Hi, a research lab that makes thin pressure-sensing film wants something to show it on: a life-size jointed right hand, covered in the film, that visitors can shake, squeeze and pose while the touches show on a screen. It needn't move by itself, but it must keep the pose it's left in. Every finger joint should bend at least 50 degrees, and the wrist 15 degrees any way plus 40 degrees of twist to each side. Somebody usually holds it by the forearm; between demos it should stand on a desk. It's used indoors, through damp summers and dry winters.

Keep it under 200 mm from wrist joint to longest fingertip, 300 mm overall, 18 mm across a finger and 300 g. In any pose the wrist has to hold against 5 N pushing the longest fingertip back. With the palm gripped, that finger has to take 20 N the same way without damage. The lab supplies the sensing sheets finished, from the outside in: transistor film 0.125 mm, via sheet 0.1, pressure rubber 0.5, common electrode 0.1. Cells sit on a 2.54 mm grid and run on 40 V. The film doesn't stretch, and its cells can't be rolled tighter than 5 mm radius; bare tracks can go tighter. The rubber must not be squeezed at rest. Lines need about 23 ms to settle after switching, and the lab can put switching transistors on the film. I want at least 2,000 working cells and a full picture every 2 seconds.

We'd make ten a year. It's a premium piece, so how it looks and works comes before cost, but ten a year won't pay for moulds or dies. Our shop is a small model-making workshop, and it can't make or coat film itself.

---

**What the film allows**

The skin decides the layout. A film that doesn't stretch can't cross a bending joint. At a knuckle that bends 80 degrees, the back of a 16 mm finger has to lengthen by 8 mm x 1.4 rad = 11 mm. A one-piece glove would tear or need loose folds there. So each finger segment gets its own rolled sleeve, and the joints stay bare.

The palm can't be freely carved either, because film bends only one way at a time. I give it a few outlines across the hand and run straight lines between them. Two bands cover it, meeting 42 mm from the wrist's centre, and the ball of the thumb is a cone with a patch of its own. That makes fourteen sleeves, two bands and one thumb patch: seventeen patches.

Each patch is a flat pouch 0.825 mm thick. The electrode is stuck to the hand. A 0.6 mm frame of double-sided foam tape covers the electrode's edges and carries the transistor film. Rubber and via sheet lie in the frame's window, which is exactly as deep as they are, so at nominal sizes the rubber isn't squeezed at rest. That leaves nothing for tolerance, so the tape's thickness has to be settled from measured sheets before release. Wrapping the film tight over the rubber would need no frame, but the wrap tension would then press every cell. The tightest cells are at the little fingertip, where the film's inside radius is 5.9 mm.

**Fingers that keep their pose**

A finger of 16 mm over the skin leaves a 14.35 mm core. Motors would take that room, and nobody has asked for powered motion. A string of balls on an elastic cord is simpler, but it lets segments twist, and the wiring between sleeves would twist with them. I choose plain friction hinges, fourteen in all: three a finger and two in the thumb.

The core is maple. It turns and mills well, insulates the 40 V electrodes and is light. The forearm alone is about 90 cm³, so 63 g in maple; in aluminium the same shape weighs 243 g and takes the hand past 300 g.

Each segment starts in a slotted ball, which lies in a scoop in the piece before it. A tongue glued into that piece runs in the slot. An M2 screw is the pivot, and a curved spring washer presses the tongue against one cheek with about 60 N. At friction 0.3 and a mean radius of 4.5 mm that is 0.08 N m, and the washer's own faces bring it to about 0.1 N m. The longest finger, at some 15 g, needs only 0.15 N x 48 mm = 0.007 N m. A visitor moves it with about 1 N at the tip. A screw clamp without the washer would go slack as the wood dries; the slot changes by about 0.04 mm, a third of what the washer springs back.

With the finger straight, two flats meet: a shoulder on the tongue and the slot's floor. At 20 N the longest finger puts 20 x 95 = 1.9 N m on its knuckle. The shoulder's middle is 3.6 mm from the pivot, so it carries 523 N on 4.4 x 2.6 mm, or 46 MPa. Maple crushes along the grain at about 54 MPa, which puts the limit near 23 N. That is for wood at 12 % moisture; each percent more costs about 5 % of strength, so at 15 % the margin is gone.

People will push sideways too. The tang bends where it leaves its mortise, 7 mm behind the pivot: 20 N x 102 mm = 2.0 N m on 7.5 x 3 mm gives 181 MPa. Beech would break, so the tongues at knuckles, middle joints and thumb root are 6061 aluminium. At the end joint the lever is only 36 mm and a 5 x 3.5 mm tang sees 71 MPa, so those five are beech.

**One ball for three wrist movements**

The wrist tilts two ways and twists. Two crossed hinges and a swivel would do it, with three frictions to set. One 30 mm maple ball does it in one piece. It is pinned in the forearm, and the palm's socket is pulled onto it by an extension spring through its bore. The spring's rate is 43 N/mm and it is drawn 5.2 mm, so it pulls 225 N. If the wood shrinks 0.1 mm, only 4.3 N of that is lost.

The palm bears on a ring about 58 degrees off the axis. The normal force is 225 / cos 58° = 425 N; times 0.3, 15 mm and a mean lever factor of 0.78, it holds 1.5 N m. The load asks for 5 N x 175.5 mm = 0.88 N m, and the hand's own weight for up to 0.1 N m more.

At full tilt the ball's open mouth swings past the socket's edge on one side, and I estimate that 70 % is left: 1.05 N m, against the 0.98 N m needed. A spring of 150 N would leave 0.7 N m there, and so would a 20 mm ball with this spring; less the hand's weight, that is 3.4 N at the fingertip. The price is a wrist that is harder to pose and to assemble: straight, it takes about 8.5 N at the fingertip to move. The ball's friction is still to be measured; under 0.28 the wrist would miss the 5 N at full tilt.

The spring is wound from 2 mm wire, whose hooks see about 1,350 MPa, two thirds of its strength. In 1.8 mm wire they would see about 1,830 MPa and open. The coils are tight, only 3.5 times the wire across, so the spring has to be wound to order.

A collar on the palm's heel meets the forearm's rim at 20 degrees of tilt. An aluminium tube round the spring has notches that meet the ball's cross pin at 45 degrees of twist. The rear band reaches past the heel and hides the joint while the wrist is straight.

The tilt also decides the foot. With the wrist fully over and the fingers held out level, the parts' masses times their distances from the forearm's axis come to about 5,300 g mm, which puts the centre of mass 20 mm off the axis. The forearm's own end is 54 mm wide; a pad on it reaches 26 mm, and the hand would tip at about 2 degrees. So an aluminium plate of 80 x 2 mm is stuck under the foot cap. Its felt reaches 39 mm, and with the centre of mass 97 mm up the hand tips at about 11 degrees. The plate weighs 27 g and leaves the supply plug's port in the foot's side open.

**Three thousand cells through one wrist**

The rubber covers about 19,000 mm²; at 6.45 mm² a cell that is roughly 3,000 cells. All patches share twelve word lines, which fill the 32 mm live length of a band, and four select lines. That leaves 96 outputs. Taken straight to the forearm, they would need a lead of over 100 cores, about 5.5 mm thick, while the wall of the twist tube is 3.3 mm. So a board in the palm passes the 96 outputs through twelve multiplexers to four, and a 20-core lead of 2.4 mm runs in a groove in that tube.

A picture takes 12 x 4 steps, each of 23 ms settling and 24 x 0.25 ms reading: 1.4 s.

Flat connecting tapes run from the palm board to the digits. They stand on edge in channels along the segments and cross each hinge on its axis, so they only bend. Every sleeve's film has a tail that plugs into a bought 21-way socket on the tape. The row decoder and column selector are films stuck under the palm's lid. A second board, in the forearm's foot, sends them their addresses and takes the 40 V supply.

**Making and opening it**

Forearm, ball and foot plate are turned. Segments are turned from dowel, then slotted and drilled on the mill. The palm is milled in six set-ups, and its straight lines let a ball mill finish it in straight strokes. Aluminium tongues are milled from flat bar, beech ones routed from strip. The sheets are laser-cut, those with copper on the UV laser, and the plastic ones are shaped round forms. None of it needs a die.

Twist tube, spring, ball and forearm go onto the palm first, then the thumb patch. Each digit is then jointed, wrapped and tested on the bench, and glued into the palm by its first tongue. Clamp, palm board and lid follow, then the bands, and last the forearm's board, foot cap and foot plate.

For service a sleeve's lap peels open. The bands are stuck to the palm only beside their seam, so they unwrap whole, and two screws free the lid. The price is that a whole digit can't be pulled from the palm: its first tongue is glued, and the palm's edge covers half of its pivot screw.

**Against the brief**

- Wrist to fingertip: met, 175.5 mm. Overall: met, 266 mm with foot plate and pad.
- Finger thickness: met, about 16.2 mm at the film's lap.
- Mass: 264 g estimated; to be weighed.
- Finger joints: met, 60 degrees at the thumb's root and 70 or 80 elsewhere. Wrist: met, 20 degrees of tilt and 45 of twist.
- 5 N at the fingertip: to be tested. With the hand's weight adding to the push, the wrist holds (1.05 - 0.1) N m / 175.5 mm = 5.4 N at full tilt by calculation, and 8 N when straight. The margin at full tilt is thin, and rests on my estimate of the ball's grip there and on a friction of 0.3. If either proves too low, the ball or the spring's pull must grow.
- 20 N on the longest finger: to be tested. By calculation the stops bear about 23 N, only some 15 % more, and damp wood uses that up, so the shoulders must get more area, and so must the pivot screw, which presses the wood about as hard. I haven't worked out the glue round the tangs; that sum has to come before release too. The little finger's narrower shoulders begin to dent the wood at about 19 N.
- Keeping a pose through damp and dry seasons: to be tested.
- Standing on a desk: met by calculation. On its foot plate the hand tips at about 19 degrees with the wrist straight and the fingers open, and at about 11 degrees in the worst pose.
- Cells: about 3,000 by area, met. On the index finger's palm side only 43 of 83.5 mm are live, because the sleeves are cut back for the joints to close.
- Covered in film: missed in part. The joints and the blunt ends of the fingertips are bare; the lab has yet to be asked whether that will do.
- Touches on a screen: not shown. A link from the forearm's board to a screen isn't in the model yet; it and its software must be designed.
- Picture: 1.4 s by calculation; to be tested.
- Film radius: met for cells, at 5.9 mm. The tails bend at 1.5 mm with tracks only; to be tested, as is the life of the tapes at the hinges.
- Cost: not costed.

design.py (build123d, millimetres) builds the pieces and their assembly, and ends with product, the parts list, where each made piece names the folder of its shop programs. Its other words: bodies: what moves as one, the first standing still; joins: how the copies of a body hold; joints: a tree, each at 0 in the pose drawn; stops: copies that meet at the end of a range; springs: their two ends; cables: drawn only; order: each copy with the way it comes from, and how far; show: about six seconds of the product at work; stands: false if it is held, hung or bolted down; mounted: what a wall, door or bench holds; yearly: how many are made in a year; spec: the ratings, loads, sizes and flows of such a product; drives: what moves each axis. Part 1 of 2:

FILE: design.py
"""Jointed wooden right hand in an electronic skin: fourteen friction hinges, a sprung wrist ball, seventeen sensor patches."""

import math
from bisect import bisect
from collections import namedtuple
from functools import cache, partial
from itertools import accumulate

from build123d import *


# The hand's own frame: origin in the wrist ball, x toward the fingers, y out of the palm, z toward the thumb.
# A segment's frame: origin on its hinge, x along it, y the side that it bends to, z the hinge's axis.
AXIS_HEIGHT = 40  # of the forearm over the floor

# Skin. Transistors, tracks and plated vias are finer than any machine here makes them: the films come to the laser with
# these on them, from the laboratory's evaporator and plating bath, and they are not drawn
CELL = 2.54  # pitch of word lines and bit lines; the gold grid is the pattern of these tracks, and the film's faces are smooth
# A patch is a flat pouch: the mounting tape is a frame that sticks the film to the electrode, and the rubber lies in its window
# top: a sheet's outer face over the wood; margin: its edge inside the film's; seam: the gap between its two ends
Sheet = namedtuple("Sheet", "thickness top margin seam")
ELECTRODE = Sheet(0.1, 0.1, 0.3, 7.8)  # copper-clad film, copper outward: the common electrode at +40 V; the frame covers all its edges
MOUNTING_TAPE = Sheet(0.6, 0.7, 0.1, 7.4)  # double-sided; in its seam lie the film's contacts and the connecting tape
RUBBER = Sheet(0.5, 0.6, 1, 9.2)  # graphite-filled silicone, neither stretched nor squeezed, so that it rests near 10 megohms a cell
VIA_SHEET = Sheet(0.1, 0.7, 1, 9.2)  # one plated via leads from the rubber to each cell
FILM = Sheet(0.125, 0.825, 0, 0)  # the transistor film
FILM_BEND_R = 5  # its cells are rolled no tighter than this, which they bear without harm: 1.2 % of strain at its faces
WINDOW = RUBBER._replace(margin=0.9, seam=9)
VENT_W, VENT_REACH, VENT_AT = 0.15, 1.5, 0.85  # a slit through the frame's last bar lets the pouch breathe
SKIN = FILM.top
SLEEVE_GAP = 0.4  # from a sleeve's edge to the hinge's axis
# A film's last end covers the seam and laps over its first end, where peelable transfer tape seals it
BAND_LAP, SLEEVE_TURN = 2.5, 378  # a band's lap, and the degrees that a sleeve's film goes round
SEAM_LIFT, SEAM_RAMP = 0.15, 45  # a lap rises so far over so many degrees

# A sleeve's film begins with a flat tail, which plugs into a socket in a channel along the segment's side
TAIL_W, TAIL_IN, TAIL_BEND_R = 6.6, 1.7, 1.5  # 21 contacts at 0.3, the socket's standard; only tracks pass the bend
SEAM_SHIFT = 0.8  # the sheets under the film leave more room on the tail's side
CHANNEL_W, CHANNEL_DEPTH, CHANNEL_END = 5, 1.6, 7  # in a fingertip it ends so far past the socket's middle
CHEEK_FLAT = 8.6  # the connecting tape swings over a flat of this diameter on the ball
# Molex 502250-2191, 0.9 high, drawn with the 0.9 of connecting tape and stiffener that it is soldered on
TAIL_SOCKET_L, TAIL_SOCKET_W, TAIL_SOCKET_H, TAIL_SOCKET_MOUTH = 8.2, 4.2, 1.8, 2.3
TAIL_SLOT_H, TAIL_SLOT, TAIL_PLAY = 1.4, 0.2, 0.1  # its slot: the film's middle over the channel's floor, the thickness that it grips, and play round the tail
STIFFENER_L, STIFFENER_T = 2.2, TAIL_SLOT - FILM.thickness  # stuck behind the tail's contacts, it makes up that thickness

# Tongues: range of the hinge, radius of the disc, width of the tang, thickness, the slot's floor ahead of the axis,
# width of the two shoulders that stop on that floor, and length of the pivot screw
# The tongues of knuckles and middle joints are aluminium. At the longest fingertip 23 N begin to dent the maple at stop and pivot,
# and 27 N bend the tang sideways. The end joints' are beech, whose nose bears 24 N at the longest fingertip
Tongue = namedtuple("Tongue", "bend radius tang thickness floor shoulder screw")
PIVOT_L, SHORT_PIVOT_L = 10, 8
FINGER_TONGUE = Tongue(80, 6.7, 7.5, 3, 3.3, 4.4, PIVOT_L)
LITTLE_TONGUE = Tongue(80, 5.9, 6.5, 3, 3.3, 3, SHORT_PIVOT_L)
TIP_TONGUE = Tongue(70, 5.6, 5, 3.5, 4.2, 1.5, SHORT_PIVOT_L)
THUMB_TONGUE = Tongue(60, 6.7, 7.5, 3, 3.3, 4.4, PIVOT_L)
THUMB_SIDE, LITTLE_SIDE = 90, -90  # degrees round a segment from its palm side; a sleeve's seam faces the next digit


class Segment(namedtuple("Segment", "length root_d end_d tongue child seam", defaults=[LITTLE_SIDE])):
    """Length from hinge to hinge or tip, diameters over the skin, the tongue that it turns on, the segment that follows, and its sleeve's seam."""

    @property
    def bend(self):
        return self.tongue.bend


FINGER_TIP = Segment(25, 14.4, 12.6, TIP_TONGUE, None)  # index and ring finger share their segments
FINGER_MIDDLE = Segment(28.5, 15.6, 14.6, FINGER_TONGUE, FINGER_TIP)
FINGER_ROOT = Segment(30, 16, 16, FINGER_TONGUE, FINGER_MIDDLE)
LONG_TIP = Segment(30, 14.4, 12.6, TIP_TONGUE, None)
LONG_MIDDLE = Segment(33, 15.6, 14.6, FINGER_TONGUE, LONG_TIP)
LONG_ROOT = Segment(32, 16, 16, FINGER_TONGUE, LONG_MIDDLE)
LITTLE_TIP = Segment(25, 13.4, 12, TIP_TONGUE, None, THUMB_SIDE)
LITTLE_MIDDLE = Segment(24, 14, 13.6, LITTLE_TONGUE, LITTLE_TIP, THUMB_SIDE)
LITTLE_ROOT = Segment(27, 14.4, 14.4, LITTLE_TONGUE, LITTLE_MIDDLE, THUMB_SIDE)
THUMB_TIP = Segment(24, 15, 12.6, TIP_TONGUE, None)
THUMB_ROOT = Segment(29, 16, 16, THUMB_TONGUE, THUMB_TIP)
TIP_R = 0.5  # the wooden tip is blunt, and backs its sleeve and the cells in it to the open end

# Hinge: ball root, scoop, slot, tongue, spring washer, screw and nut
# The washer lies in the slot, in a seat in the tongue, and presses the tongue on the other cheek with about 60 N: 0.1 N m of friction.
# Damp and dry air change the slot by 0.04, a third of what the washer springs back. The screw is the pivot and ties the cheeks; it is never set again
BALL_STEP = 0.2  # the ball is this much slimmer than its shaft
SCOOP_PLAY = 0.25
SCOOP_BACK = 4  # a segment's wood ends this far before the next hinge
MITRE_GAP = 0.3  # each piece stays this far from the plane that halves the full bend
SLOT_PLAY, MORTISE_PLAY = 0.1, 0.08  # over the tongue's thickness; the washer takes up the slot's, glue fills the mortise's
TONGUE_RELIEF, TANG_END, NECK_R = 0.15, 15, 1.1
TONGUE_EDGE = 0.2  # leads the tongue into slot and mortise
MORTISE_R, MORTISE_END = 1.25, 15.1
MORTISE_ROUNDS = 2  # the mortise is this much longer than its tang is wide
PIVOT_D, PIVOT_HOLE, PIVOT_RECESS = 2, 2.1, 4.2
PIVOT_HEADS = {PIVOT_L: 4.7, SHORT_PIVOT_L: 3.8}  # the face that the head bears on, from the slot's middle
NUT_FLATS, NUT_T, NUT_PROUD = 4, 1, 0.1  # ISO 4035; the screw's end stands so far out of it
NUT_SLOT_W, NUT_SLOT_L = 4.1, 6.5  # keeps the nut from turning
WASHER_D, WASHER_BORE, WASHER_T = 5, 2.2, 0.35  # DIN 137, of strip 0.3, as it is squeezed; free, it is 0.5 to 1 high
WASHER_SEAT_D, WASHER_SEAT = 5.2, WASHER_T - SLOT_PLAY

# Palm. An outline is a blend of round lobes (y, z, radius); film bends one way only, so it runs straight
BLEND = 8
WRIST_X, SEAM_X, BAND_X, KNUCKLE_X = 2, 42, 77.5, 80.5  # edge of the skin, seam of the bands, end of the front band, knuckle axes
HEEL_X, PALM_X = 8, 80  # the heel's face, and the knuckle end of the wood
REBATE, LAP = 0.2, 1.6  # the front band lies one film deeper, under the rear band's edge, which only covers it
WRIST_LOBES = ((0, 0, 16.5),)
SEAM_LOBES = ((-4, 17, 9.5), (1, -23, 10), (0, -3, 13), (6.5, -1, 13))
THUMB_LOBE = (11, 17.5, 14.3)
KNUCKLE_LOBES = ((0, 19, 9.5), (1.5, -29.5, 8.5), (0, -4, 10))
REAR = ((WRIST_X, WRIST_LOBES), (SEAM_X, (*SEAM_LOBES, THUMB_LOBE)))
FRONT = ((SEAM_X, tuple((y, z, r - REBATE) for y, z, r in SEAM_LOBES)), (PALM_X, KNUCKLE_LOBES))
BAND_SEAM = -30  # the seam faces so many degrees from the palm side

# The pocket for the address films and the palm board opens to the back of the hand. A flush lid, on two screws, carries the skin over it
POCKET_X, POCKET_Z, POCKET_FLOOR, POCKET_R = (44.5, 64), (-26, 23), 6, 3
SHELF_Y, WELL_Z = -0.9, (-24, 19)  # the board's ends lie on shelves, over a well for the parts on its back
LID_X, LID_Z, LID_Y, LID_R, LID_PLAY = (43, 70.5), (-27.5, 24.5), -6.5, 4.5, 0.15
LID_SCREW_X, LID_SCREW_Z, LID_SCREW_SUNK = 67.2, (-9.2, 7.4), 0.3  # between the mortises and the ways
LID_SCREW_D, LID_SCREW_L, LID_HOLE, LID_PILOT, LID_PILOT_DEPTH = 2, 16, 2.2, 1.4, 12.5
PALM_BOARD_W, PALM_BOARD_L, PALM_BOARD_T, PALM_BOARD_R, PALM_BOARD_Z = 18.5, 46, 1.2, 2.7, -2.5
PALM_SOCKET_X, PALM_SOCKET_MOUTH, PALM_PLUG_LIFT = 1.5, 14.8, 0.5  # on the board's back; the socket lies flat, and its plug over its solder tails
# On its face is a socket for each connecting tape: Molex SlimStack 502426-3410. What stands out of it is drawn of the plug
TAPES = ("little", "ring", "Rear band", "middle", "Front band", "address", "index", "Thumb patch", "thumb")
TAPE_SOCKET_X, TAPE_SOCKET_PITCH, TAPE_SOCKET_H, SOLDER_T = 1.9, 4.9, 1, 0.06
TAPE_PLUG_L, TAPE_PLUG_W, TAPE_PLUG_H = 9.2, 3, 0.5
CLAMP_X, CLAMP_W, CLAMP_L, CLAMP_H = -6.5, 5, 17, POCKET_FLOOR - SHELF_Y
CLAMP_PITCH, CLAMP_HOLE, CLAMP_PILOT, CLAMP_PILOT_DEPTH = 10, 2.5, 1.6, 9
CLAMP_SCREW_D, CLAMP_SCREW_L = 2.2, 16
CLAMP_GROOVE_W, CLAMP_GROOVE_H = 2.5, 2.1  # the board squeezes the lead's jacket into it by 0.3

# The lead, the connecting tapes, and their ways through the palm
LEAD_D, LEAD_Z, LEAD_HOLE, LEAD_HOLE_Z = 2.4, -6.5, 4, -5.9  # the 20-core lead, which runs in a groove along the twist stop
# A connecting tape is a flexible circuit with tracks on both faces. A digit's stands on edge in the channels, so that it bends the way
# that the hinges do, and crosses each on its axis, free for 5 mm to both sides; a flap of it lies flat under each sleeve's socket
TAPE_T, TAPE_W, HINGE_FREE = 0.15, 1.8, 5
TAPE_LIFT = SKIN - FILM.thickness - TAPE_T / 2  # on the palm it lies against the film's contacts
WAY_D, WAY_Y = 4.5, -1.5  # every way passes a tape's plug; those from the knuckles come out over the board
MOUTH_Y, MOUTH_DEPTH = 0.5, 7.5  # at the knuckle a way is opened toward the palm side, where the tape bends to
THUMB_WAY_X, THUMB_WAY_Z, THUMB_WAY_L = 61, 22.2, 30
BAND_WAY_X, BAND_WAY_L = 50, 10  # from the bands' seam

# Thumb: its root hinge stands on the ball of the thumb
THUMB_AT = (61.5, 16.5, 27.7)
THUMB_SWING, THUMB_RISE, THUMB_ROLL = 15, 23, -62
BOSS_R, BOSS_TAPER, BOSS_L = 8.9, 9, 27  # radius at the hinge, degrees a side, length
PATCH_SEAM = -85  # degrees round the boss, where it lies in the palm
BOSS_CLEAR, PATCH_CLEAR = 1, 0.5  # the front band stays this far from the boss, and the patch from the band

# Digits: first segment, knuckle (y, z), lean toward the thumb, and the bend of each hinge in the handshake
Digit = namedtuple("Digit", "root knuckle lean pose")
DIGITS = {
    "index": Digit(FINGER_ROOT, (0, 19.4), -1, (2, 0, 20)),
    "middle": Digit(LONG_ROOT, (0, 2.7), -0.5, (4, 0, 34)),
    "ring": Digit(FINGER_ROOT, (0, -13.8), 0, (4, 0, 30)),
    "little": Digit(LITTLE_ROOT, (1.5, -29.6), 1, (8, 4, 30)),
    "thumb": Digit(THUMB_ROOT, None, 0, (0, 0)),
}

# Wrist
# The palm bears on the ball 53 to 64 degrees off the axis. With friction 0.3 the spring's 225 N hold the wrist with 1.5 N m straight
# and about 1.05 N m at full tilt, where 5 N at the longest fingertip and the hand's weight ask for 0.98 N m
BALL_D, BALL_BORE, BALL_MOUTH, BALL_FLARE_X = 30, 18, 24, 1
COLLAR_D, COLLAR_H, COLLAR_SLOPE = 29.8, 2, 45  # a collar on the heel carries the socket on round the ball, and keeps the palm seated at full tilt
WRIST_BORE = 16  # in palm and forearm
WRIST_TILT, WRIST_TWIST = 20, 45
SPRING_D, SPRING_WIRE, SPRING_COILS, SPRING_FREE = 9, 2, 11, 36.8  # wire EN 10270-1 SH; free, the coils stand just apart, with no initial tension
ARM_PIN_D, ARM_PIN_L, SPRING_PIN_D, SPRING_PIN_L = 2, 8, 3, 28
PIN_GRIP, PIN_LEAD_IN = 0.1, 0.4  # a pin's hole is this much smaller, and is countersunk this deep
PALM_PIN_X = 37  # the spring's other pin lies in the ball's centre, so that it pulls the wrist toward no side
BALL_PIN_OUT, KEY_PLAY = 1, 0.1  # that pin stands out of the ball into a notch of the forearm's rim, which clocks the ball
PALM_BORE_X = 41.5
ARM_PIN_X, ARM_PIN_TURN = -6.5, 8
SPRING_X = -(SPRING_PIN_D + SPRING_WIRE) / 2  # each hook goes round its pin; both lengths reach to the middle of the hooks' wire
SPRING_FITTED = PALM_PIN_X - 2 * SPRING_X
STOP_D, STOP_BORE, STOP_HOLE, STOP_EDGE = 15.9, 9.3, 3.05, 0.3  # the twist stop: a tube round the spring, on the palm's pin
STOP_END, STOP_NOTCH_X, STOP_NOTCH_STEP = -3, 6, 15  # its two notches take the ball's pin at any tilt
# The lead is bedded with silicone in a groove in the outside of one prong, which carries it past spring, hooks and pins
STOP_GROOVE_W, STOP_GROOVE_FLOOR = 2.5, LEAD_Z + LEAD_D / 2

# Forearm
ARM_D, ARM_NECK_X, ARM_RIM_X, ARM_EDGE = 33.5, -4.5, 2.1, 0.5
ARM_SINK = 0.55  # the rim is countersunk, so that the heel's collar lies flat on it at full tilt
ARM_SINK_D = BALL_D + 2 * ARM_SINK / math.tan(math.radians(COLLAR_SLOPE - WRIST_TILT))
FOOT_D, FOOT_X, FOOT_EDGE = 54, -87.5, 1
BAY_D, WELL_D, WELL_DEPTH = 44, 24, 10  # room for the board, and for the plug behind it
PORT_W = 13  # the supply plug goes in at the side
CAP_T, PAD_D, PAD_T = 3, 78, 1
PLATE_D, PLATE_T, PLATE_EDGE = 80, 2, 0.3  # wider than the foot, so that the hand stands with its wrist at full tilt
DISC_D, TAB_W, TAB_END, TAB_R = 43.6, 12.4, 24, 1  # the bay centres board and cap, and a tab in the port clocks each
PAD_HOLE = 6  # the driver reaches the cap's screws through plate and pad
SPACER_D, SPACER_BORE, SPACER_L = 5, 2.7, 8
SPACER_SEAT_D, SPACER_SEAT = 5.1, 0.5  # the spacers are glued into the cap
BOARD_T, SOCKET_Y = 1.6, 3  # the lead's socket stands on the board's back
SOCKET_H, PLUG_L, PLUG_W, PLUG_H, PLUG_IN = 2.9, 12, 5, 4, 3  # JST SHD, 20 ways; what stands out of the socket is drawn of the plug
FOOT_SCREW_D, FOOT_SCREW_L, FOOT_SCREW_HOLE, FOOT_PILOT, FOOT_PILOT_DEPTH = 2.5, 25, 2.7, 1.75, 14
FOOT_SCREW_R, FOOT_SCREW_TURNS = 17, (60, 180, 300)
BOARD_X = FOOT_X + CAP_T - SPACER_SEAT + SPACER_L  # the board's face toward the foot
LEDGE_X = BOARD_X + BOARD_T
PLUG_X = LEDGE_X + SOCKET_H + PLUG_H  # where the lead leaves its plug

# Row decoder and column selector: transistor films with their lines at the skin's pitch, stuck under the lid
# Their output transistors fill their width, since each drives its line on all patches at once
WORD_LINES, SELECT_LINES = 12, 4
OUTPUTS = {"little": 12, "ring": 12, "Rear band": 16, "middle": 12, "Front band": 16, "index": 12, "Thumb patch": 8, "thumb": 8}  # each serves four bit lines
ADDRESS_MARGIN, ADDRESS_GAP = 5, 0.3
ADDRESS_L = math.ceil(WORD_LINES * CELL + 2 * ADDRESS_MARGIN)
DECODER_W, SELECTOR_W = 13, 5
DECODER_X, SELECTOR_X = -(SELECTOR_W + ADDRESS_GAP) / 2, (DECODER_W + ADDRESS_GAP) / 2

HAND = Pos(0, 0, AXIS_HEIGHT)
THUMB = Pos(THUMB_AT) * Rot(Z=THUMB_SWING) * Rot(Y=-THUMB_RISE) * Rot(X=THUMB_ROLL)
# A pin's frame: origin in the floor of its hole, or at its leading end, and z the way that it comes from
ARM_PINS = [Pos(ARM_PIN_X, 0, 0) * Rot(X=ARM_PIN_TURN + turn) * Pos(0, 0, BALL_BORE / 2) for turn in (-90, 90)]
BALL_PIN = Rot(X=-90) * Pos(0, 0, BALL_D / 2 + BALL_PIN_OUT - SPRING_PIN_L)
PALM_PIN = Pos(PALM_PIN_X, 0, 0) * Rot(X=90) * Pos(0, 0, -SPRING_PIN_L / 2)
SHELF = Plane((sum(POCKET_X) / 2, SHELF_Y, PALM_BOARD_Z), x_dir=(1, 0, 0), z_dir=(0, -1, 0))  # the palm board's frame
FLOOR = SHELF.offset(-CLAMP_H)
LEDGE = Plane((sum(LID_X) / 2, LID_Y, sum(LID_Z) / 2), x_dir=(1, 0, 0), z_dir=(0, -1, 0))
UPRIGHT = (Align.CENTER, Align.CENTER, Align.MIN)


def toward(degrees):
    """The way out from the x axis, counted from the palm side toward the thumb."""
    return Vector(0, math.cos(math.radians(degrees)), math.sin(math.radians(degrees)))


def across(x):
    """The plane across the hand at x; its own x and y are the hand's y and z."""
    return Plane.YZ.offset(x)


def mitre(x, bend, side, gap):
    """The plane that halves a hinge's full bend, moved gap into the piece after it (side 1) or before it (-1), and facing that piece."""
    half = math.radians(bend / 2)
    return Plane((x, 0, 0), z_dir=(side * math.cos(half), -math.sin(half), 0)).offset(gap)


def wood_r(size, x):
    return (size.root_d + (size.end_d - size.root_d) * x / size.length) / 2 - SKIN


def ball_r(size):
    return wood_r(size, 0) - BALL_STEP


def pivot_head(size):
    return PIVOT_HEADS[size.tongue.screw]


def pivot_nut(size):
    """The face that the nut bears on, from the slot's middle."""
    return size.tongue.screw - pivot_head(size) - NUT_T - NUT_PROUD


def head_side(size):
    """Turns z toward the screw's head, away from the seam."""
    return Rot(X=size.seam + 90)


def seam_side(size):
    return Rot(X=size.seam - 90)


def channel_floor(size, x):
    return wood_r(size, x) - CHANNEL_DEPTH


def channel_end(size):
    return size.length if size.child else size.length / 2 + CHANNEL_END


def in_channel(size, x):
    """On the channel's floor: y toward the palm side, z out of the wood."""
    out = (toward(size.seam) - Vector(channel_floor(size, 1) - channel_floor(size, 0), 0, 0)).normalized()
    return Plane(Vector(x, 0, 0) + toward(size.seam) * channel_floor(size, x), x_dir=toward(0).cross(out), z_dir=out)


def mortise_l(size):
    return size.tongue.tang + MORTISE_ROUNDS


def mortise_w(size):
    return size.tongue.thickness + MORTISE_PLAY


def slot_w(size):
    return size.tongue.thickness + SLOT_PLAY


def wood_end(size):
    return size.length - (SCOOP_BACK if size.child else 0)


def boss_r(x):
    return BOSS_R - x * math.tan(math.radians(BOSS_TAPER))


@cache
def seat(size):
    """The scoop and the mortise that a segment's ball and tongue need in the piece before it."""
    with BuildPart() as room:
        Sphere(ball_r(size) + SCOOP_PLAY, rotation=(0, 90, 0))
        with BuildSketch(Plane.YZ):
            RectangleRounded(mortise_l(size), mortise_w(size), MORTISE_R)
        extrude(amount=-MORTISE_END)
    return room.part


def segment(size):
    """A turned shaft on a slotted ball, notched on the palm side and channelled under the seam; it ends in the next hinge's scoop or in a blunt tip."""
    ball, end = ball_r(size), wood_end(size)
    with BuildPart() as wood:
        with BuildSketch() as shaft:
            Polygon((MITRE_GAP, 0), (end, 0), (end, wood_r(size, end)), (MITRE_GAP, wood_r(size, MITRE_GAP)), align=None)
            if not size.child:
                fillet(shaft.vertices().group_by(Axis.X)[-1].sort_by(Axis.Y)[-1], TIP_R)
        revolve(axis=Axis.X)
        split(bisect_by=mitre(0, size.bend, 1, MITRE_GAP))
        if size.child:
            split(bisect_by=mitre(size.length, size.child.bend, -1, MITRE_GAP))
            with Locations((size.length, 0, 0)):
                add(seat(size.child), mode=Mode.SUBTRACT)
        Sphere(ball, rotation=(0, 90, 0))
        with Locations((size.tongue.floor, 0, 0)):
            Box(2 * size.root_d, 2 * size.root_d, slot_w(size), align=(Align.MAX, Align.CENTER, Align.CENTER), mode=Mode.SUBTRACT)
        with BuildSketch(in_channel(size, channel_end(size) / 2)):
            SlotOverall(channel_end(size), CHANNEL_W)
        extrude(amount=ball, mode=Mode.SUBTRACT)
        with BuildSketch(Plane(seam_side(size)).offset(channel_floor(size, 0))):
            Circle(CHEEK_FLAT / 2)
        extrude(amount=ball, mode=Mode.SUBTRACT)
        with BuildSketch(Plane(seam_side(size)).offset(pivot_nut(size))):
            SlotOverall(NUT_SLOT_L, NUT_SLOT_W, rotation=90)
        extrude(amount=ball, mode=Mode.SUBTRACT)
        with BuildSketch(Plane(head_side(size)).offset(pivot_head(size))):
            Circle(PIVOT_RECESS / 2)
        extrude(amount=ball, mode=Mode.SUBTRACT)
        Hole(PIVOT_HOLE / 2)
    return wood.part


def tongue(size):
    """A disc on a tang, with a seat for the spring washer. Its two flat shoulders meet the slot's floor at straight and at full bend."""
    turned = lambda x, y: Vector(x, y).rotate(Axis.Z, size.bend)
    reach, half = math.sqrt(size.radius**2 - size.floor**2), size.tang / 2
    neck, nose = -math.sqrt(size.radius**2 - half**2), size.floor - TONGUE_RELIEF
    with BuildPart() as leaf:
        with BuildSketch() as outline:
            with BuildLine():
                Polyline((size.floor, -reach), (size.floor, size.shoulder - reach), (nose, 0))
                RadiusArc((nose, 0), turned(nose, 0), -nose)
                Polyline(turned(nose, 0), turned(size.floor, reach - size.shoulder), turned(size.floor, reach))
                RadiusArc(turned(size.floor, reach), (neck, half), -size.radius)
                Polyline((neck, half), (-TANG_END, half), (-TANG_END, -half), (neck, -half))
                RadiusArc((neck, -half), (size.floor, -reach), -size.radius)
            make_face()
            fillet(outline.vertices().filter_by_position(Axis.X, neck - 0.01, neck + 0.01), NECK_R)
        extrude(amount=size.thickness / 2, both=True)
        chamfer(leaf.faces().filter_by(Plane.XY).edges(), TONGUE_EDGE)
        with Locations((0, 0, size.thickness / 2)):
            CounterBoreHole(PIVOT_HOLE / 2, WASHER_SEAT_D / 2, WASHER_SEAT)
    return leaf.part


def cone_face(x0, r0, x1, r1, first, last):
    """A sheet rolled round the x axis, from one turn to another."""
    edge = toward(first)
    return Face.revolve(Edge.make_line(Vector(x0, 0, 0) + edge * r0, Vector(x1, 0, 0) + edge * r1), last - first, Axis.X)


def outward(face):
    """A face that is rolled round the x axis, turned to look away from it."""
    spot = face.position_at(0.5, 0.5)
    return face if face.normal_at(spot).dot(Vector(0, spot.Y, spot.Z)) > 0 else -face


def largest(faces):
    return ShapeList(faces if isinstance(faces, list) else faces.faces()).sort_by(SortBy.AREA)[-1]


def trimmed(face, *planes):
    for plane in planes:
        face = largest([part for part in face.split(plane, Keep.ALL) if plane.to_local_coords(part.center(CenterOf.MASS)).Z > 0])
    return face


def sleeve_span(size, sheet):
    """The film runs from hinge to hinge; the sheets under it end where the wood does."""
    if sheet is FILM:
        return SLEEVE_GAP, size.length - (SLEEVE_GAP if size.child else 0)
    return SLEEVE_GAP + sheet.margin, size.length - (SCOOP_BACK if size.child else TIP_R) - sheet.margin + MOUNTING_TAPE.margin


def past_seam(size, degrees):
    """The turn that lies so far past a sleeve's seam, first toward the palm side."""
    return size.seam - math.copysign(1, size.seam) * degrees


def round_sleeve(size, run):
    """So many mm round a sleeve, in degrees."""
    return math.degrees(run / (wood_r(size, size.length / 2) + SKIN))


def sleeve_turns(size, sheet):
    """Where a sheet under a sleeve's film begins and ends, round the segment."""
    half, shift = round_sleeve(size, sheet.seam / 2), round_sleeve(size, SEAM_SHIFT)
    return sorted((past_seam(size, shift + half), past_seam(size, shift + 360 - half)))


def sleeve_mitres(size, sheet):
    """A sleeve is cut back on the palm side, so that the hinges close"""
    return [sheet_mitre(0, size.bend, 1, sheet)] + ([sheet_mitre(size.length, size.child.bend, -1, sheet)] if size.child else [])


def sleeve_face(size, sheet):
    """The outer face of one sheet under a sleeve's film."""
    start, end = sleeve_span(size, sheet)
    return trimmed(outward(cone_face(start, wood_r(size, start) + sheet.top, end, wood_r(size, end) + sheet.top, *sleeve_turns(size, sheet))), *sleeve_mitres(size, sheet))


def sheet_mitre(x, bend, side, sheet):
    """The mitre that keeps a sheet's edge under the film's."""
    return mitre(x, bend, side, SLEEVE_GAP + sheet.margin + (SKIN - sheet.top) * math.sin(math.radians(bend / 2)))


def cone_vent(face_of, seam):
    """The vent's frame: on the window's last edge, near its far end; x along that edge, z out of the sheet."""
    window = face_of(WINDOW)
    last = max(window.edges(), key=lambda edge: (math.degrees(math.atan2((edge @ 0.5).Z, (edge @ 0.5).Y)) - seam) % 360)
    at = max(VENT_AT, 1 - VENT_AT, key=lambda share: (last @ share).X)
    return Plane(last @ at, x_dir=last % at, z_dir=window.normal_at(last @ at))


def slit(vent):
    return vent * Box(VENT_W, 2 * VENT_REACH, VENT_REACH, mode=Mode.PRIVATE)


def rolled(face_of, seam, sheet):
    """One sheet of a patch on a cone; face_of(sheet) is its outer face."""
    face, window, vent = face_of(sheet), *((face_of(WINDOW), cone_vent(face_of, seam)) if sheet is MOUNTING_TAPE else (None, None))
    with BuildPart() as wrap:
        thicken(face, -sheet.thickness)
        if window:
            thicken(window, SKIN, both=True, mode=Mode.SUBTRACT)
            add(slit(vent), mode=Mode.SUBTRACT)
    return wrap.part


def sleeve(size, sheet):
    return rolled(partial(sleeve_face, size), size.seam, sheet)


def lap_lift(degrees):
    """How far a film has risen for its lap, so many degrees from its first edge."""
    share = min(max((degrees - 360) / SEAM_RAMP + 1, 0), 1)
    return SEAM_LIFT * share**2 * (3 - 2 * share)


def film_r(size, x):
    """The inside of a sleeve's film."""
    return wood_r(size, x) + SKIN - FILM.thickness


def tail_turn(size):
    """So many degrees past the seam the film begins; from there its tail bends in, level with the socket's slot."""
    x = size.length / 2
    return math.degrees(math.acos((channel_floor(size, x) + TAIL_SLOT_H - FILM.thickness / 2 - TAIL_BEND_R) / (film_r(size, x) - TAIL_BEND_R)))


def on_film(size, x, degrees, depth):
    """A point of a sleeve's film, so many degrees from its first edge and so far out from its inner face."""
    return Vector(x, 0, 0) + toward(past_seam(size, tail_turn(size) + degrees)) * (film_r(size, x) + lap_lift(degrees) + depth)


def on_tail(size, x, share, depth):
    """A point at that share of the tail's bend."""
    return on_film(size, x, 0, -TAIL_BEND_R) + toward(past_seam(size, tail_turn(size) * (1 - share))) * (TAIL_BEND_R + depth)


def tail_end(size, x, depth):
    bend = on_tail(size, x, 1, depth)
    return Vector(x, TAIL_SOCKET_MOUTH - TAIL_IN, bend.Z)


def film_section(size, x):
    """Once round the segment, up the ramp, and over its own first end."""
    ramp = 360 - SEAM_RAMP
    with BuildLine(mode=Mode.PRIVATE) as outline:
        for depth in (0, FILM.thickness):
            ThreePointArc(*(on_film(size, x, degrees, depth) for degrees in stations(0, ramp, 2)))
            Spline(*(on_film(size, x, degrees, depth) for degrees in stations(ramp, SLEEVE_TURN, 12)))
        for degrees in (0, SLEEVE_TURN):
            Line(on_film(size, x, degrees, 0), on_film(size, x, degrees, FILM.thickness))
    return Face(outline.wire())


def tail_section(size, x):
    with BuildLine(mode=Mode.PRIVATE) as outline:
        for depth in (0, FILM.thickness):
            ThreePointArc(*(on_tail(size, x, share, depth) for share in (0, 0.5, 1)))
            Line(on_tail(size, x, 1, depth), tail_end(size, x, depth))
        Line(on_tail(size, x, 0, 0), on_tail(size, x, 0, FILM.thickness))
        Line(tail_end(size, x, 0), tail_end(size, x, FILM.thickness))
    return Face(outline.wire())


def tail_span(size):
    return (size.length - TAIL_W) / 2, (size.length + TAIL_W) / 2


def sleeve_film(size):
    """The transistor film of a sleeve, with its tail and its lap."""
    sections, tail = [film_section(size, x) for x in sleeve_span(size, FILM)], [tail_section(size, x) for x in tail_span(size)]
    with BuildPart() as wrap:
        loft(sections, ruled=True)
        for plane in sleeve_mitres(size, FILM):
            split(bisect_by=plane)
        loft(tail, ruled=True)
    return wrap.part


@cache
def outline_point(lobes, turn):
    """The point (y, z) of a blended outline at which it faces that way."""
    cos, sin = math.cos(math.radians(turn)), math.sin(math.radians(turn))
    reach = [max(y * cos + z * sin + r, 0) for y, z, r in lobes]
    blended = sum(w**BLEND for w in reach) ** (1 / BLEND)
    shares = [(w / blended) ** (BLEND - 1) for w in reach]
    return sum(s * (y + r * cos) for s, (y, _, r) in zip(shares, lobes)), sum(s * (z + r * sin) for s, (_, z, r) in zip(shares, lobes))


def ruling(zone, turn, lift=0):
    """The straight line of a band that faces that way, lift over the wood: a point, its step for each mm of x, and the normal."""
    (x0, lobes0), (x1, lobes1) = zone
    start, way = Vector(x0, *outline_point(lobes0, turn)), toward(turn)
    step = (Vector(x1, *outline_point(lobes1, turn)) - start) / (x1 - x0)
    normal = (way - Vector(step.dot(way), 0, 0)).normalized()
    return start + normal * lift, step, normal


def on_palm(zone, turn, x, lift=0):
    start, step, _ = ruling(zone, turn, lift)
    return start + step * (x - start.X)


@cache
def girth(zone, x):
    """The way round the palm at x, from the bands' seam: turns, and the length run up to each."""
    turns = [BAND_SEAM + k / 2 for k in range(721)]
    share = (x - zone[0][0]) / (zone[1][0] - zone[0][0])
    points = [[a + (b - a) * share for a, b in zip(outline_point(zone[0][1], turn), outline_point(zone[1][1], turn))] for turn in turns]
    return turns, [0, *accumulate(map(math.dist, points, points[1:]))]


def turn_at(zone, x, share):
    """The way that the palm faces at that share of its girth; past 1 it goes round again."""
    if share > 1:
        return turn_at(zone, x, share - 1) + 360
    turns, run = girth(zone, x)
    i = min(bisect(run, share * run[-1]), len(run) - 1) - 1
    return turns[i] + (turns[i + 1] - turns[i]) * (share * run[-1] - run[i]) / (run[i + 1] - run[i])


def round_palm(zone, x, lift, first, last, count=36, lapped=False):
    """A curve round the palm at x, lift over the wood, between two shares of its girth; a film's rises for its lap."""
    turns = [turn_at(zone, x, share) for share in stations(first, last, count)]
    points = [on_palm(zone, turn, x, lift + lapped * lap_lift(turn - BAND_SEAM)) for turn in turns]
    return Edge.make_spline(points, parameters=list(range(count + 1)))


def stations(start, end, count=6):
    return [start + (end - start) * k / count for k in range(count + 1)]


def palm_loft(zone, start, end, lift=0):
    return Solid.make_loft([Wire([round_palm(zone, x, lift, 0, 0.5), round_palm(zone, x, lift, 0.5, 1)]) for x in stations(start, end)])


def boss(lift=0, end=-SCOOP_BACK):
    """The ball of the thumb, in the thumb's frame."""
    return Solid.make_cone(boss_r(-BOSS_L) + lift, boss_r(end) + lift, BOSS_L + end, across(-BOSS_L))


def band_span(zone, sheet):
    if zone is REAR:
        return (WRIST_X, SEAM_X + LAP) if sheet is FILM else (HEEL_X + sheet.margin, SEAM_X - sheet.margin)
    return (SEAM_X + LAP / 2, BAND_X) if sheet is FILM else (SEAM_X + LAP + sheet.margin, BAND_X - sheet.margin)


def band_shares(zone, x, sheet):
    """Where a sheet of a band begins and ends, as shares of the girth at x."""
    length = girth(zone, x)[1][-1]
    return (0, 1 + BAND_LAP / length) if sheet is FILM else (sheet.seam / 2 / length, 1 - sheet.seam / 2 / length)


def band_section(zone, x, sheet):
    """A sheet's section at x. The film's first end reaches into the seam, with its contacts and the connecting tape that is bonded on them."""
    shares = stations(*band_shares(zone, x, sheet), 12 if sheet is FILM else 8)
    inside, outside = ([round_palm(zone, x, lift, a, b, 12, sheet is FILM) for a, b in zip(shares, shares[1:])] for lift in (sheet.top - sheet.thickness, sheet.top))
    return Wire([Edge.make_line(inside[0] @ 0, outside[0] @ 0), *outside, Edge.make_line(outside[-1] @ 1, inside[-1] @ 1), *inside[::-1]])


def band_cuts():
    """The front band is trimmed round the thumb, and back from the knuckles on the palm side"""
    return THUMB * boss(BOSS_CLEAR, 1), mitre(KNUCKLE_X, FINGER_ROOT.bend, -1, KNUCKLE_X - PALM_X)


def band_trim(edge, side, sheet):
    """A face square to a sheet of the front band, its margin to one side of the film's edge (turn, x)."""
    spots, normals = [on_palm(FRONT, turn, x, sheet.top - sheet.thickness / 2) for turn, x in edge], [ruling(FRONT, turn)[2] for turn, _ in edge]
    along = [(after - before).normalized() for before, after in zip([spots[0], *spots], [*spots[1:], spots[-1]])]
    middle = [p + n.cross(t) * side * sheet.margin for p, n, t in zip(spots, normals, along)]
    run = [0, *accumulate((b - a).length for a, b in zip(middle, middle[1:]))]
    return Face.make_surface_from_curves(*(Edge.make_spline([p + n * up for p, n in zip(middle, normals)], parameters=run) for up in (-1, 1)))


@cache
def knuckle_edge():
    plane, lines = band_cuts()[1], {turn: ruling(FRONT, turn, SKIN) for turn in range(-100, 101, 2)}
    return [(turn, start.X + (plane.origin - start).dot(plane.z_dir) / step.dot(plane.z_dir)) for turn, (start, step, _) in lines.items()]


@cache
def thumb_edge():
    """Where the film's straight lines go into the cone of room round the boss, and come out of it."""
    thumb, taper, going_in, coming_out = Plane(THUMB), math.tan(math.radians(BOSS_TAPER)), [], []
    for turn in (k / 10 for k in range(900)):
        start, end = (thumb.to_local_coords(on_palm(FRONT, turn, x, SKIN)) for x in (0, 1))
        step, r = end - start, boss_r(start.X) + BOSS_CLEAR
        a, b, c = step.Y**2 + step.Z**2 - (taper * step.X) ** 2, start.Y * step.Y + start.Z * step.Z + r * taper * step.X, start.Y**2 + start.Z**2 - r**2
        if b * b > a * c:
            going_in += [(turn, (-b - math.sqrt(b * b - a * c)) / a)]
            coming_out += [(turn, (-b + math.sqrt(b * b - a * c)) / a)]
    edge = []
    for spot in going_in[::-1] + coming_out:
        if spot[1] > SEAM_X - 2 * LAP and (not edge or (on_palm(FRONT, *spot) - on_palm(FRONT, *edge[-1])).length > 1):
            edge.append(spot)
    return edge


def band_trims(zone, sheet):
    return [band_trim(knuckle_edge(), -1, sheet), band_trim(thumb_edge(), 1, sheet)] if zone is FRONT else []


def band_blank(zone, sheet):
    blank = Solid.make_loft([band_section(zone, x, sheet) for x in stations(*band_span(zone, sheet), 12)])
    for trim in band_trims(zone, sheet):
        blank = max(blank.split(trim, Keep.ALL), key=lambda part: part.volume)
    return blank


def band_vent(zone):
    x = sum(band_span(zone, WINDOW)) / 2
    turn = turn_at(zone, x, 1 - WINDOW.seam / 2 / girth(zone, x)[1][-1])
    _, step, normal = ruling(zone, turn)
    return Plane(on_palm(zone, turn, x, WINDOW.top), x_dir=step, z_dir=normal)


def band_sheet(zone, sheet):
    blank = band_blank(zone, sheet)
    window = band_blank(zone, WINDOW._replace(thickness=SKIN, top=SKIN)) if sheet is MOUNTING_TAPE else None
    with BuildPart() as wrap:
        add(blank)
        if window:
            add([window, slit(band_vent(zone))], mode=Mode.SUBTRACT)
    return wrap.part


def band_film(zone):
    blank = Solid.make_loft([band_section(zone, x, FILM) for x in stations(*band_span(zone, FILM), 12)])
    with BuildPart() as wrap:
        add(blank, clean=False)
        if zone is FRONT:
            thumb, knuckles = band_cuts()
            add([thumb, knuckles * Box(200, 200, 50, align=(Align.CENTER, Align.CENTER, Align.MAX), mode=Mode.PRIVATE)], mode=Mode.SUBTRACT, clean=False)
    return wrap.part


def seam_plane(ahead):
    """The plane of the bands' seam, or so far ahead of it, in the thumb's frame."""
    return Plane(THUMB.inverse() * across(SEAM_X + ahead).location)


def patch_span(sheet):
    """The film overhangs the boss with its contacts, on which its connecting tape is bonded."""
    return -BOSS_L, -SLEEVE_GAP if sheet is FILM else -SCOOP_BACK - sheet.margin + MOUNTING_TAPE.margin


def patch_face(sheet):
    """The outer face of one sheet on the ball of the thumb, in the thumb's frame, trimmed to both bands and to the hinge."""
    start, end = patch_span(sheet)
    face = outward(cone_face(start, boss_r(start) + sheet.top, end, boss_r(end) + sheet.top, PATCH_SEAM + 1, PATCH_SEAM + 359))
    palm = THUMB.inverse() * palm_loft(FRONT, SEAM_X - BOSS_L / 2, PALM_X, SKIN + PATCH_CLEAR + sheet.margin)
    return trimmed(largest(face - palm), sheet_mitre(0, THUMB_ROOT.bend, -1, sheet), seam_plane(LAP + sheet.margin))


def make_thumb_patch():
    """The transistor film on the ball of the thumb."""
    return rolled(patch_face, PATCH_SEAM, FILM)


def make_thumb_patch_electrode():
    return rolled(patch_face, PATCH_SEAM, ELECTRODE)


def make_thumb_patch_mounting_tape():
    return rolled(patch_face, PATCH_SEAM, MOUNTING_TAPE)


def make_thumb_patch_rubber():
    return rolled(patch_face, PATCH_SEAM, RUBBER)


def make_thumb_patch_via_sheet():
    return rolled(patch_face, PATCH_SEAM, VIA_SHEET)


def palm_blank():
    """The carved block with the ball of the thumb and the heel's collar, before its hollows."""
    with BuildPart() as thumb:
        add(boss())
        split(bisect_by=mitre(0, THUMB_ROOT.bend, -1, MITRE_GAP))
        split(bisect_by=seam_plane(-1))
    with BuildPart() as block:
        add([palm_loft(REAR, HEEL_X, SEAM_X), palm_loft(FRONT, SEAM_X, PALM_X)])
        split(bisect_by=mitre(KNUCKLE_X, FINGER_ROOT.bend, -1, KNUCKLE_X - PALM_X))
        add(THUMB * thumb.part)
        with BuildSketch(across(HEEL_X)):
            Circle(COLLAR_D / 2)
        extrude(amount=-COLLAR_H, taper=COLLAR_SLOPE)
    return block.part


def pocket(xs, zs, corner, floor):
    """A room that opens to the back of the hand."""
    with BuildPart(mode=Mode.PRIVATE) as room:
        with BuildSketch(Plane.XZ.offset(-floor)):
            with Locations((sum(xs) / 2, sum(zs) / 2)):
                RectangleRounded(xs[1] - xs[0], zs[1] - zs[0], corner)
        extrude(amount=BALL_D)
    return room.part


def lid_size():
    return LID_X[1] - LID_X[0] - 2 * LID_PLAY, LID_Z[1] - LID_Z[0] - 2 * LID_PLAY, LID_R - LID_PLAY


def back_of_hand(zone, x, z):
    """Its y at that place."""
    return min((on_palm(zone, turn / 20, x) for turn in range(3200, 4000)), key=lambda spot: abs(spot.Z - z)).Y


@cache
def lid_screws():
    """The frames of their heads."""
    return [Pos(LID_SCREW_X, back_of_hand(FRONT, LID_SCREW_X, z) + LID_SCREW_SUNK, z) * Rot(X=90) for z in LID_SCREW_Z]


def clamp_screws():
    """On the palm board."""
    return [(CLAMP_X, LEAD_Z - PALM_BOARD_Z + side * CLAMP_PITCH / 2) for side in (-1, 1)]


def tape_socket(name):
    """On the palm board."""
    return TAPE_SOCKET_X, (TAPES.index(name) - (len(TAPES) - 1) / 2) * TAPE_SOCKET_PITCH


def knuckle_way(digit):
    """The hole (y, z) for a finger's connecting tape."""
    return WAY_Y, digit.knuckle[1] + math.copysign(channel_floor(digit.root, 0) + TAPE_W / 2, digit.root.seam)


def knuckle_ways():
    return [knuckle_way(digit) for digit in DIGITS.values() if digit.knuckle]


def knuckle_mouths():
    return [(digit.knuckle[0] + MOUTH_Y, knuckle_way(digit)[1]) for digit in DIGITS.values() if digit.knuckle]


def band_way():
    """The mouth of the hole for both bands' connecting tapes, in the front band's seam."""
    return Plane(on_palm(FRONT, BAND_SEAM, BAND_WAY_X), z_dir=ruling(FRONT, BAND_SEAM)[2])


def palm_pin_mouth():
    """How far the back of the hand lies from the floor of the spring pin's hole."""
    return SPRING_PIN_L / 2 - back_of_hand(REAR, PALM_PIN_X, 0)


def pin_hole(d, mouth, floor=0):
    """In the pin's frame: a hole for a press fit, countersunk at its mouth."""
    r = (d - PIN_GRIP) / 2
    with BuildPart(mode=Mode.PRIVATE) as hole:
        with BuildSketch(Plane.XZ):
            Polygon((0, floor), (r, floor), (r, mouth - PIN_LEAD_IN), (r + PIN_LEAD_IN, mouth), (r + PIN_LEAD_IN, mouth + d), (0, mouth + d), align=None)
        revolve(axis=Axis.Z)
    return hole.part


def make_palm():
    blank = palm_blank()
    with BuildPart() as palm:
        add(blank)
        Sphere(BALL_D / 2, rotation=(0, 90, 0), mode=Mode.SUBTRACT)
        with BuildSketch(Plane.YZ):
            Circle(WRIST_BORE / 2)
        extrude(amount=PALM_BORE_X, mode=Mode.SUBTRACT)
        add(PALM_PIN * pin_hole(SPRING_PIN_D, palm_pin_mouth()), mode=Mode.SUBTRACT)
        for digit in DIGITS.values():
            add(root_frame(digit) * seat(digit.root), mode=Mode.SUBTRACT)
        add(pocket(LID_X, LID_Z, LID_R, LID_Y), mode=Mode.SUBTRACT)
        add(pocket(POCKET_X, POCKET_Z, POCKET_R, SHELF_Y), mode=Mode.SUBTRACT)
        add(pocket(POCKET_X, WELL_Z, POCKET_R, POCKET_FLOOR), mode=Mode.SUBTRACT)
        with BuildSketch(Plane.XZ.offset(-LID_Y)):
            with Locations([(LID_SCREW_X, z) for z in LID_SCREW_Z]):
                Circle(LID_PILOT / 2)
        extrude(amount=-LID_PILOT_DEPTH, mode=Mode.SUBTRACT)
        with BuildSketch(FLOOR):
            with Locations(clamp_screws()):
                Circle(CLAMP_PILOT / 2)
        extrude(amount=-CLAMP_PILOT_DEPTH, mode=Mode.SUBTRACT)
        with BuildSketch(across(PALM_BORE_X)):
            with Locations((0, LEAD_HOLE_Z)):
                Circle(LEAD_HOLE / 2)
        extrude(amount=POCKET_X[0] - PALM_BORE_X, mode=Mode.SUBTRACT)
        with BuildSketch(across(KNUCKLE_X)):
            with Locations(knuckle_ways()):
                Circle(WAY_D / 2)
        extrude(amount=POCKET_X[1] - POCKET_R - KNUCKLE_X, mode=Mode.SUBTRACT)
        with BuildSketch(across(KNUCKLE_X)):
            with Locations(knuckle_mouths()):
                Circle(WAY_D / 2)
        extrude(amount=-MOUTH_DEPTH, mode=Mode.SUBTRACT)
        with BuildSketch(Plane.XZ.offset(-LID_Y)):
            with Locations((THUMB_WAY_X, THUMB_WAY_Z)):
                Circle(WAY_D / 2)
        extrude(amount=-THUMB_WAY_L, mode=Mode.SUBTRACT)
        with BuildSketch(band_way()):
            Circle(WAY_D / 2)
        extrude(amount=BAND_WAY_L, both=True, mode=Mode.SUBTRACT)
    return palm.part


def make_palm_lid():
    """Its top is the back of the hand."""
    form = palm_loft(FRONT, SEAM_X, PALM_X)
    with BuildPart() as lid:
        with BuildSketch(LEDGE):
            RectangleRounded(*lid_size())
        extrude(amount=BALL_D)
        add(form, mode=Mode.INTERSECT)
        with Locations([head * Pos(0, 0, 2 * LID_SCREW_SUNK) for head in lid_screws()]):
            CounterSinkHole(LID_HOLE / 2, LID_SCREW_D + 2 * LID_SCREW_SUNK, LID_SCREW_L, 90)
    return lid.part


def make_palm_board():
    with BuildPart() as board:
        with BuildSketch():
            RectangleRounded(PALM_BOARD_W, PALM_BOARD_L, PALM_BOARD_R)
        extrude(amount=PALM_BOARD_T)
        with Locations(clamp_screws()):
            Hole(CLAMP_HOLE / 2)
    return board.part


def make_lead_clamp():
    """A block under the palm board, which presses the lead into its groove; the same two screws hold both."""
    with BuildPart() as clamp:
        Box(CLAMP_W, CLAMP_L, CLAMP_H, align=UPRIGHT)
        with Locations((0, 0, CLAMP_H - CLAMP_GROOVE_H)):
            Box(CLAMP_W, CLAMP_GROOVE_W, CLAMP_GROOVE_H, align=UPRIGHT, mode=Mode.SUBTRACT)
        with GridLocations(0, CLAMP_PITCH, 1, 2):
            Hole(CLAMP_HOLE / 2)
    return clamp.part

def make_twist_stop():
    """The flanks of its two notches meet the ball's pin at full twist. Its groove guards the lead."""
    with BuildPart() as tube:
        with BuildSketch(across(STOP_END)):
            Circle(STOP_D / 2)
            Circle(STOP_BORE / 2, mode=Mode.SUBTRACT)
        extrude(amount=PALM_BORE_X - STOP_END)
        chamfer(tube.faces().sort_by(Axis.X)[-1].outer_wire().edges(), STOP_EDGE)
        with BuildSketch(across(STOP_END)):
            for turn in range(-WRIST_TWIST, WRIST_TWIST + 1, STOP_NOTCH_STEP):
                Rectangle(2 * STOP_D, SPRING_PIN_D, rotation=turn)
        extrude(amount=STOP_NOTCH_X - STOP_END, mode=Mode.SUBTRACT)
        with BuildSketch(across(STOP_END)):
            with Locations((0, STOP_GROOVE_FLOOR)):
                Rectangle(STOP_GROOVE_W, STOP_D, align=(Align.CENTER, Align.MAX))
        extrude(amount=PALM_BORE_X - STOP_END, mode=Mode.SUBTRACT)
        with Locations(PALM_PIN):
            Cylinder(STOP_HOLE / 2, SPRING_PIN_L, align=UPRIGHT, mode=Mode.SUBTRACT)
    return tube.part


def make_wrist_ball():
    """Its bore flares toward the palm, where the twist stop swings."""
    mouth_x = math.sqrt(BALL_D**2 - BALL_MOUTH**2) / 2
    with BuildPart() as ball:
        Sphere(BALL_D / 2, rotation=(0, 90, 0))
        with BuildSketch():
            Polygon((-BALL_D, 0), (BALL_D, 0), (BALL_D, BALL_MOUTH / 2), (mouth_x, BALL_MOUTH / 2), (BALL_FLARE_X, BALL_BORE / 2), (-BALL_D, BALL_BORE / 2), align=None)
        revolve(axis=Axis.X, mode=Mode.SUBTRACT)
        add(BALL_PIN * pin_hole(SPRING_PIN_D, SPRING_PIN_L - BALL_PIN_OUT), mode=Mode.SUBTRACT)
        add([frame * pin_hole(ARM_PIN_D, ARM_PIN_L, -ARM_PIN_D) for frame in ARM_PINS], mode=Mode.SUBTRACT)
    return ball.part


def arm_pin_mouth():
    """How far the forearm's outside lies from a pin's leading end."""
    return (ARM_D - BALL_BORE + (FOOT_D - ARM_D) * (ARM_PIN_X - ARM_NECK_X) / (FOOT_X - ARM_NECK_X)) / 2


def make_forearm():
    with BuildPart() as arm:
        with BuildSketch() as profile:
            Polygon((FOOT_X, BAY_D / 2), (LEDGE_X, BAY_D / 2), (LEDGE_X, WELL_D / 2), (LEDGE_X + WELL_DEPTH, WELL_D / 2), (LEDGE_X + WELL_DEPTH, WRIST_BORE / 2), (0, WRIST_BORE / 2),
                    (0, BALL_D / 2), (ARM_RIM_X - ARM_SINK, BALL_D / 2), (ARM_RIM_X, ARM_SINK_D / 2), (ARM_RIM_X, ARM_D / 2), (ARM_NECK_X, ARM_D / 2), (FOOT_X, FOOT_D / 2), align=None)
            chamfer(profile.vertices().sort_by(Axis.Y)[-1], FOOT_EDGE)
            fillet(profile.vertices().group_by(Axis.X)[-1].sort_by(Axis.Y)[-1], ARM_EDGE)
            Circle(BALL_D / 2, mode=Mode.SUBTRACT)
        revolve(axis=Axis.X)
        add([frame * pin_hole(ARM_PIN_D, arm_pin_mouth()) for frame in ARM_PINS], mode=Mode.SUBTRACT)
        with BuildSketch(across(ARM_RIM_X)):
            Rectangle(ARM_D, SPRING_PIN_D + KEY_PLAY, align=(Align.MIN, Align.CENTER))
        extrude(amount=-ARM_RIM_X - SPRING_PIN_D / 2 - KEY_PLAY, mode=Mode.SUBTRACT)
        with BuildSketch(across(LEDGE_X)):
            with foot_screws():
                Circle(FOOT_PILOT / 2)
        extrude(amount=FOOT_PILOT_DEPTH, mode=Mode.SUBTRACT)
        with BuildSketch(across(FOOT_X)):
            Rectangle(FOOT_D, PORT_W, align=(Align.MIN, Align.CENTER))
        extrude(amount=LEDGE_X - FOOT_X, mode=Mode.SUBTRACT)
    return arm.part


def foot_screws():
    return PolarLocations(FOOT_SCREW_R, len(FOOT_SCREW_TURNS), FOOT_SCREW_TURNS[0])


def keyed_disc():
    with BuildSketch() as disc:
        Circle(DISC_D / 2)
        Rectangle(TAB_END, TAB_W, align=(Align.MIN, Align.CENTER))
        fillet(disc.vertices().filter_by_position(Axis.X, 1, TAB_END), TAB_R)
    return disc.sketch


def make_foot_cap():
    outline = keyed_disc()
    with BuildPart() as cap:
        extrude(outline, amount=-CAP_T)
        with foot_screws():
            CounterSinkHole(FOOT_SCREW_HOLE / 2, FOOT_SCREW_D, CAP_T, 90)
        with BuildSketch(Plane.XY.offset(-CAP_T)):
            with foot_screws():
                Circle(SPACER_SEAT_D / 2)
        extrude(amount=SPACER_SEAT, mode=Mode.SUBTRACT)
    return cap.part


def make_foot_plate():
    with BuildPart() as plate:
        Cylinder(PLATE_D / 2, PLATE_T, align=UPRIGHT)
        chamfer(plate.edges().filter_by(GeomType.CIRCLE), PLATE_EDGE)
        with foot_screws():
            Hole(PAD_HOLE / 2)
    return plate.part


def make_foot_pad():
    with BuildPart() as pad:
        Cylinder(PAD_D / 2, PAD_T, align=UPRIGHT)
        with foot_screws():
            Hole(PAD_HOLE / 2)
    return pad.part


def make_readout_board():
    outline = keyed_disc()
    with BuildPart() as board:
        extrude(outline, amount=BOARD_T)
        with foot_screws():
            Hole(FOOT_SCREW_HOLE / 2)
    return board.part


def address_film(width):
    with BuildPart() as film:
        Box(width, ADDRESS_L, FILM.thickness, align=UPRIGHT)
    return film.part


def make_row_decoder():
    return address_film(DECODER_W)


def make_column_selector():
    return address_film(SELECTOR_W)


def make_wrist_spring():
    with BuildPart() as spring:
        with BuildSketch():
            Circle(SPRING_D / 2)
            Circle(SPRING_D / 2 - SPRING_WIRE, mode=Mode.SUBTRACT)
        extrude(amount=SPRING_FITTED)
    return spring.part


def wood_screw(d, length):
    with BuildPart() as screw:
        with BuildSketch(Plane.XZ):
            Polygon((0, 0), (0, -length), (d / 20, -length), (d / 2, 1.2 * d - length), (d / 2, -d / 2), (d, 0), align=None)
        revolve(axis=Axis.Z)
        with BuildSketch():
            Rectangle(1.1 * d, d / 4)
            Rectangle(d / 4, 1.1 * d)
        extrude(amount=-0.35 * d, mode=Mode.SUBTRACT)
    return screw.part


def pan_screw(d, length, head_d, head_h, tip_d, tip_l):
    with BuildPart() as screw:
        with BuildSketch(Plane.XZ):
            with BuildLine():
                Polyline((0.3 * head_d, head_h), (0, head_h), (0, -length), (tip_d / 2, -length), (d / 2, tip_l - length), (d / 2, 0), (head_d / 2, 0), (head_d / 2, 0.45 * head_h))
                RadiusArc((head_d / 2, 0.45 * head_h), (0.3 * head_d, head_h), -head_h)
            make_face()
        revolve(axis=Axis.Z)
        with BuildSketch(Plane.XY.offset(head_h)):
            Rectangle(d, d / 4)
            Rectangle(d / 4, d)
        extrude(amount=-head_h / 2, mode=Mode.SUBTRACT)
    return screw.part


def pivot_screw(length):
    return pan_screw(PIVOT_D, length, head_d=4, head_h=1.6, tip_d=1.5, tip_l=0.24)


def make_pivot_screw():
    return pivot_screw(PIVOT_L)


def make_short_pivot_screw():
    return pivot_screw(SHORT_PIVOT_L)


def make_pivot_nut():
    with BuildPart() as nut:
        with BuildSketch():
            RegularPolygon(NUT_FLATS / 2, 6, major_radius=False)
            Circle(PIVOT_D / 2, mode=Mode.SUBTRACT)
        extrude(amount=NUT_T)
    return nut.part


def make_spring_washer():
    with BuildPart() as washer:
        Cylinder(WASHER_D / 2, WASHER_T, align=UPRIGHT)
        Hole(WASHER_BORE / 2)
    return washer.part


def make_clamp_screw():
    return pan_screw(CLAMP_SCREW_D, CLAMP_SCREW_L, head_d=4.2, head_h=1.83, tip_d=0.4, tip_l=1.76)


def make_lid_screw():
    return wood_screw(LID_SCREW_D, LID_SCREW_L)


def make_foot_screw():
    return wood_screw(FOOT_SCREW_D, FOOT_SCREW_L)


def pin(d, length):
    with BuildPart() as dowel:
        Cylinder(d / 2, length, align=UPRIGHT)
        chamfer(dowel.edges().filter_by(GeomType.CIRCLE), d / 10)
    return dowel.part


def make_forearm_pin():
    return pin(ARM_PIN_D, ARM_PIN_L)


def make_spring_pin():
    return pin(SPRING_PIN_D, SPRING_PIN_L)


def make_lead_plug():
    with BuildPart() as plug:
        Box(PLUG_L, PLUG_W, PLUG_H, align=UPRIGHT)
    return plug.part


def make_tape_plug():
    with BuildPart() as plug:
        Box(TAPE_PLUG_L, TAPE_PLUG_W, TAPE_PLUG_H, align=UPRIGHT)
    return plug.part


def make_tail_socket():
    """Its mouth faces +y."""
    from_mouth = (Align.CENTER, Align.MAX, Align.CENTER)
    with BuildPart() as socket:
        with Locations((0, TAIL_SOCKET_MOUTH, TAIL_SOCKET_H / 2)):
            Box(TAIL_SOCKET_L, TAIL_SOCKET_W, TAIL_SOCKET_H, align=from_mouth)
        with Locations((0, TAIL_SOCKET_MOUTH, TAIL_SLOT_H + STIFFENER_T / 2)):
            Box(TAIL_W + 2 * TAIL_PLAY, TAIL_IN + TAIL_PLAY, TAIL_SLOT, align=from_mouth, mode=Mode.SUBTRACT)
    return socket.part


def make_tail_stiffener():
    with BuildPart() as stiffener:
        Box(TAIL_W, STIFFENER_L, STIFFENER_T, align=UPRIGHT)
    return stiffener.part


def make_spacer():
    with BuildPart() as spacer:
        Cylinder(SPACER_D / 2, SPACER_L, align=UPRIGHT)
        Hole(SPACER_BORE / 2)
    return spacer.part


def make_finger_tongue():
    return tongue(FINGER_TONGUE)


def make_little_tongue():
    return tongue(LITTLE_TONGUE)


def make_tip_tongue():
    return tongue(TIP_TONGUE)


def make_thumb_tongue():
    return tongue(THUMB_TONGUE)


def make_rear_band_electrode():
    return band_sheet(REAR, ELECTRODE)


def make_rear_band_mounting_tape():
    return band_sheet(REAR, MOUNTING_TAPE)


def make_rear_band_rubber():
    return band_sheet(REAR, RUBBER)


def make_rear_band_via_sheet():
    return band_sheet(REAR, VIA_SHEET)


def make_rear_band_film():
    return band_film(REAR)


def make_front_band_electrode():
    return band_sheet(FRONT, ELECTRODE)


def make_front_band_mounting_tape():
    return band_sheet(FRONT, MOUNTING_TAPE)


def make_front_band_rubber():
    return band_sheet(FRONT, RUBBER)


def make_front_band_via_sheet():
    return band_sheet(FRONT, VIA_SHEET)


def make_front_band_film():
    return band_film(FRONT)


def make_finger_root():
    return segment(FINGER_ROOT)


def make_finger_root_electrode():
    return sleeve(FINGER_ROOT, ELECTRODE)


def make_finger_root_mounting_tape():
    return sleeve(FINGER_ROOT, MOUNTING_TAPE)


def make_finger_root_rubber():
    return sleeve(FINGER_ROOT, RUBBER)
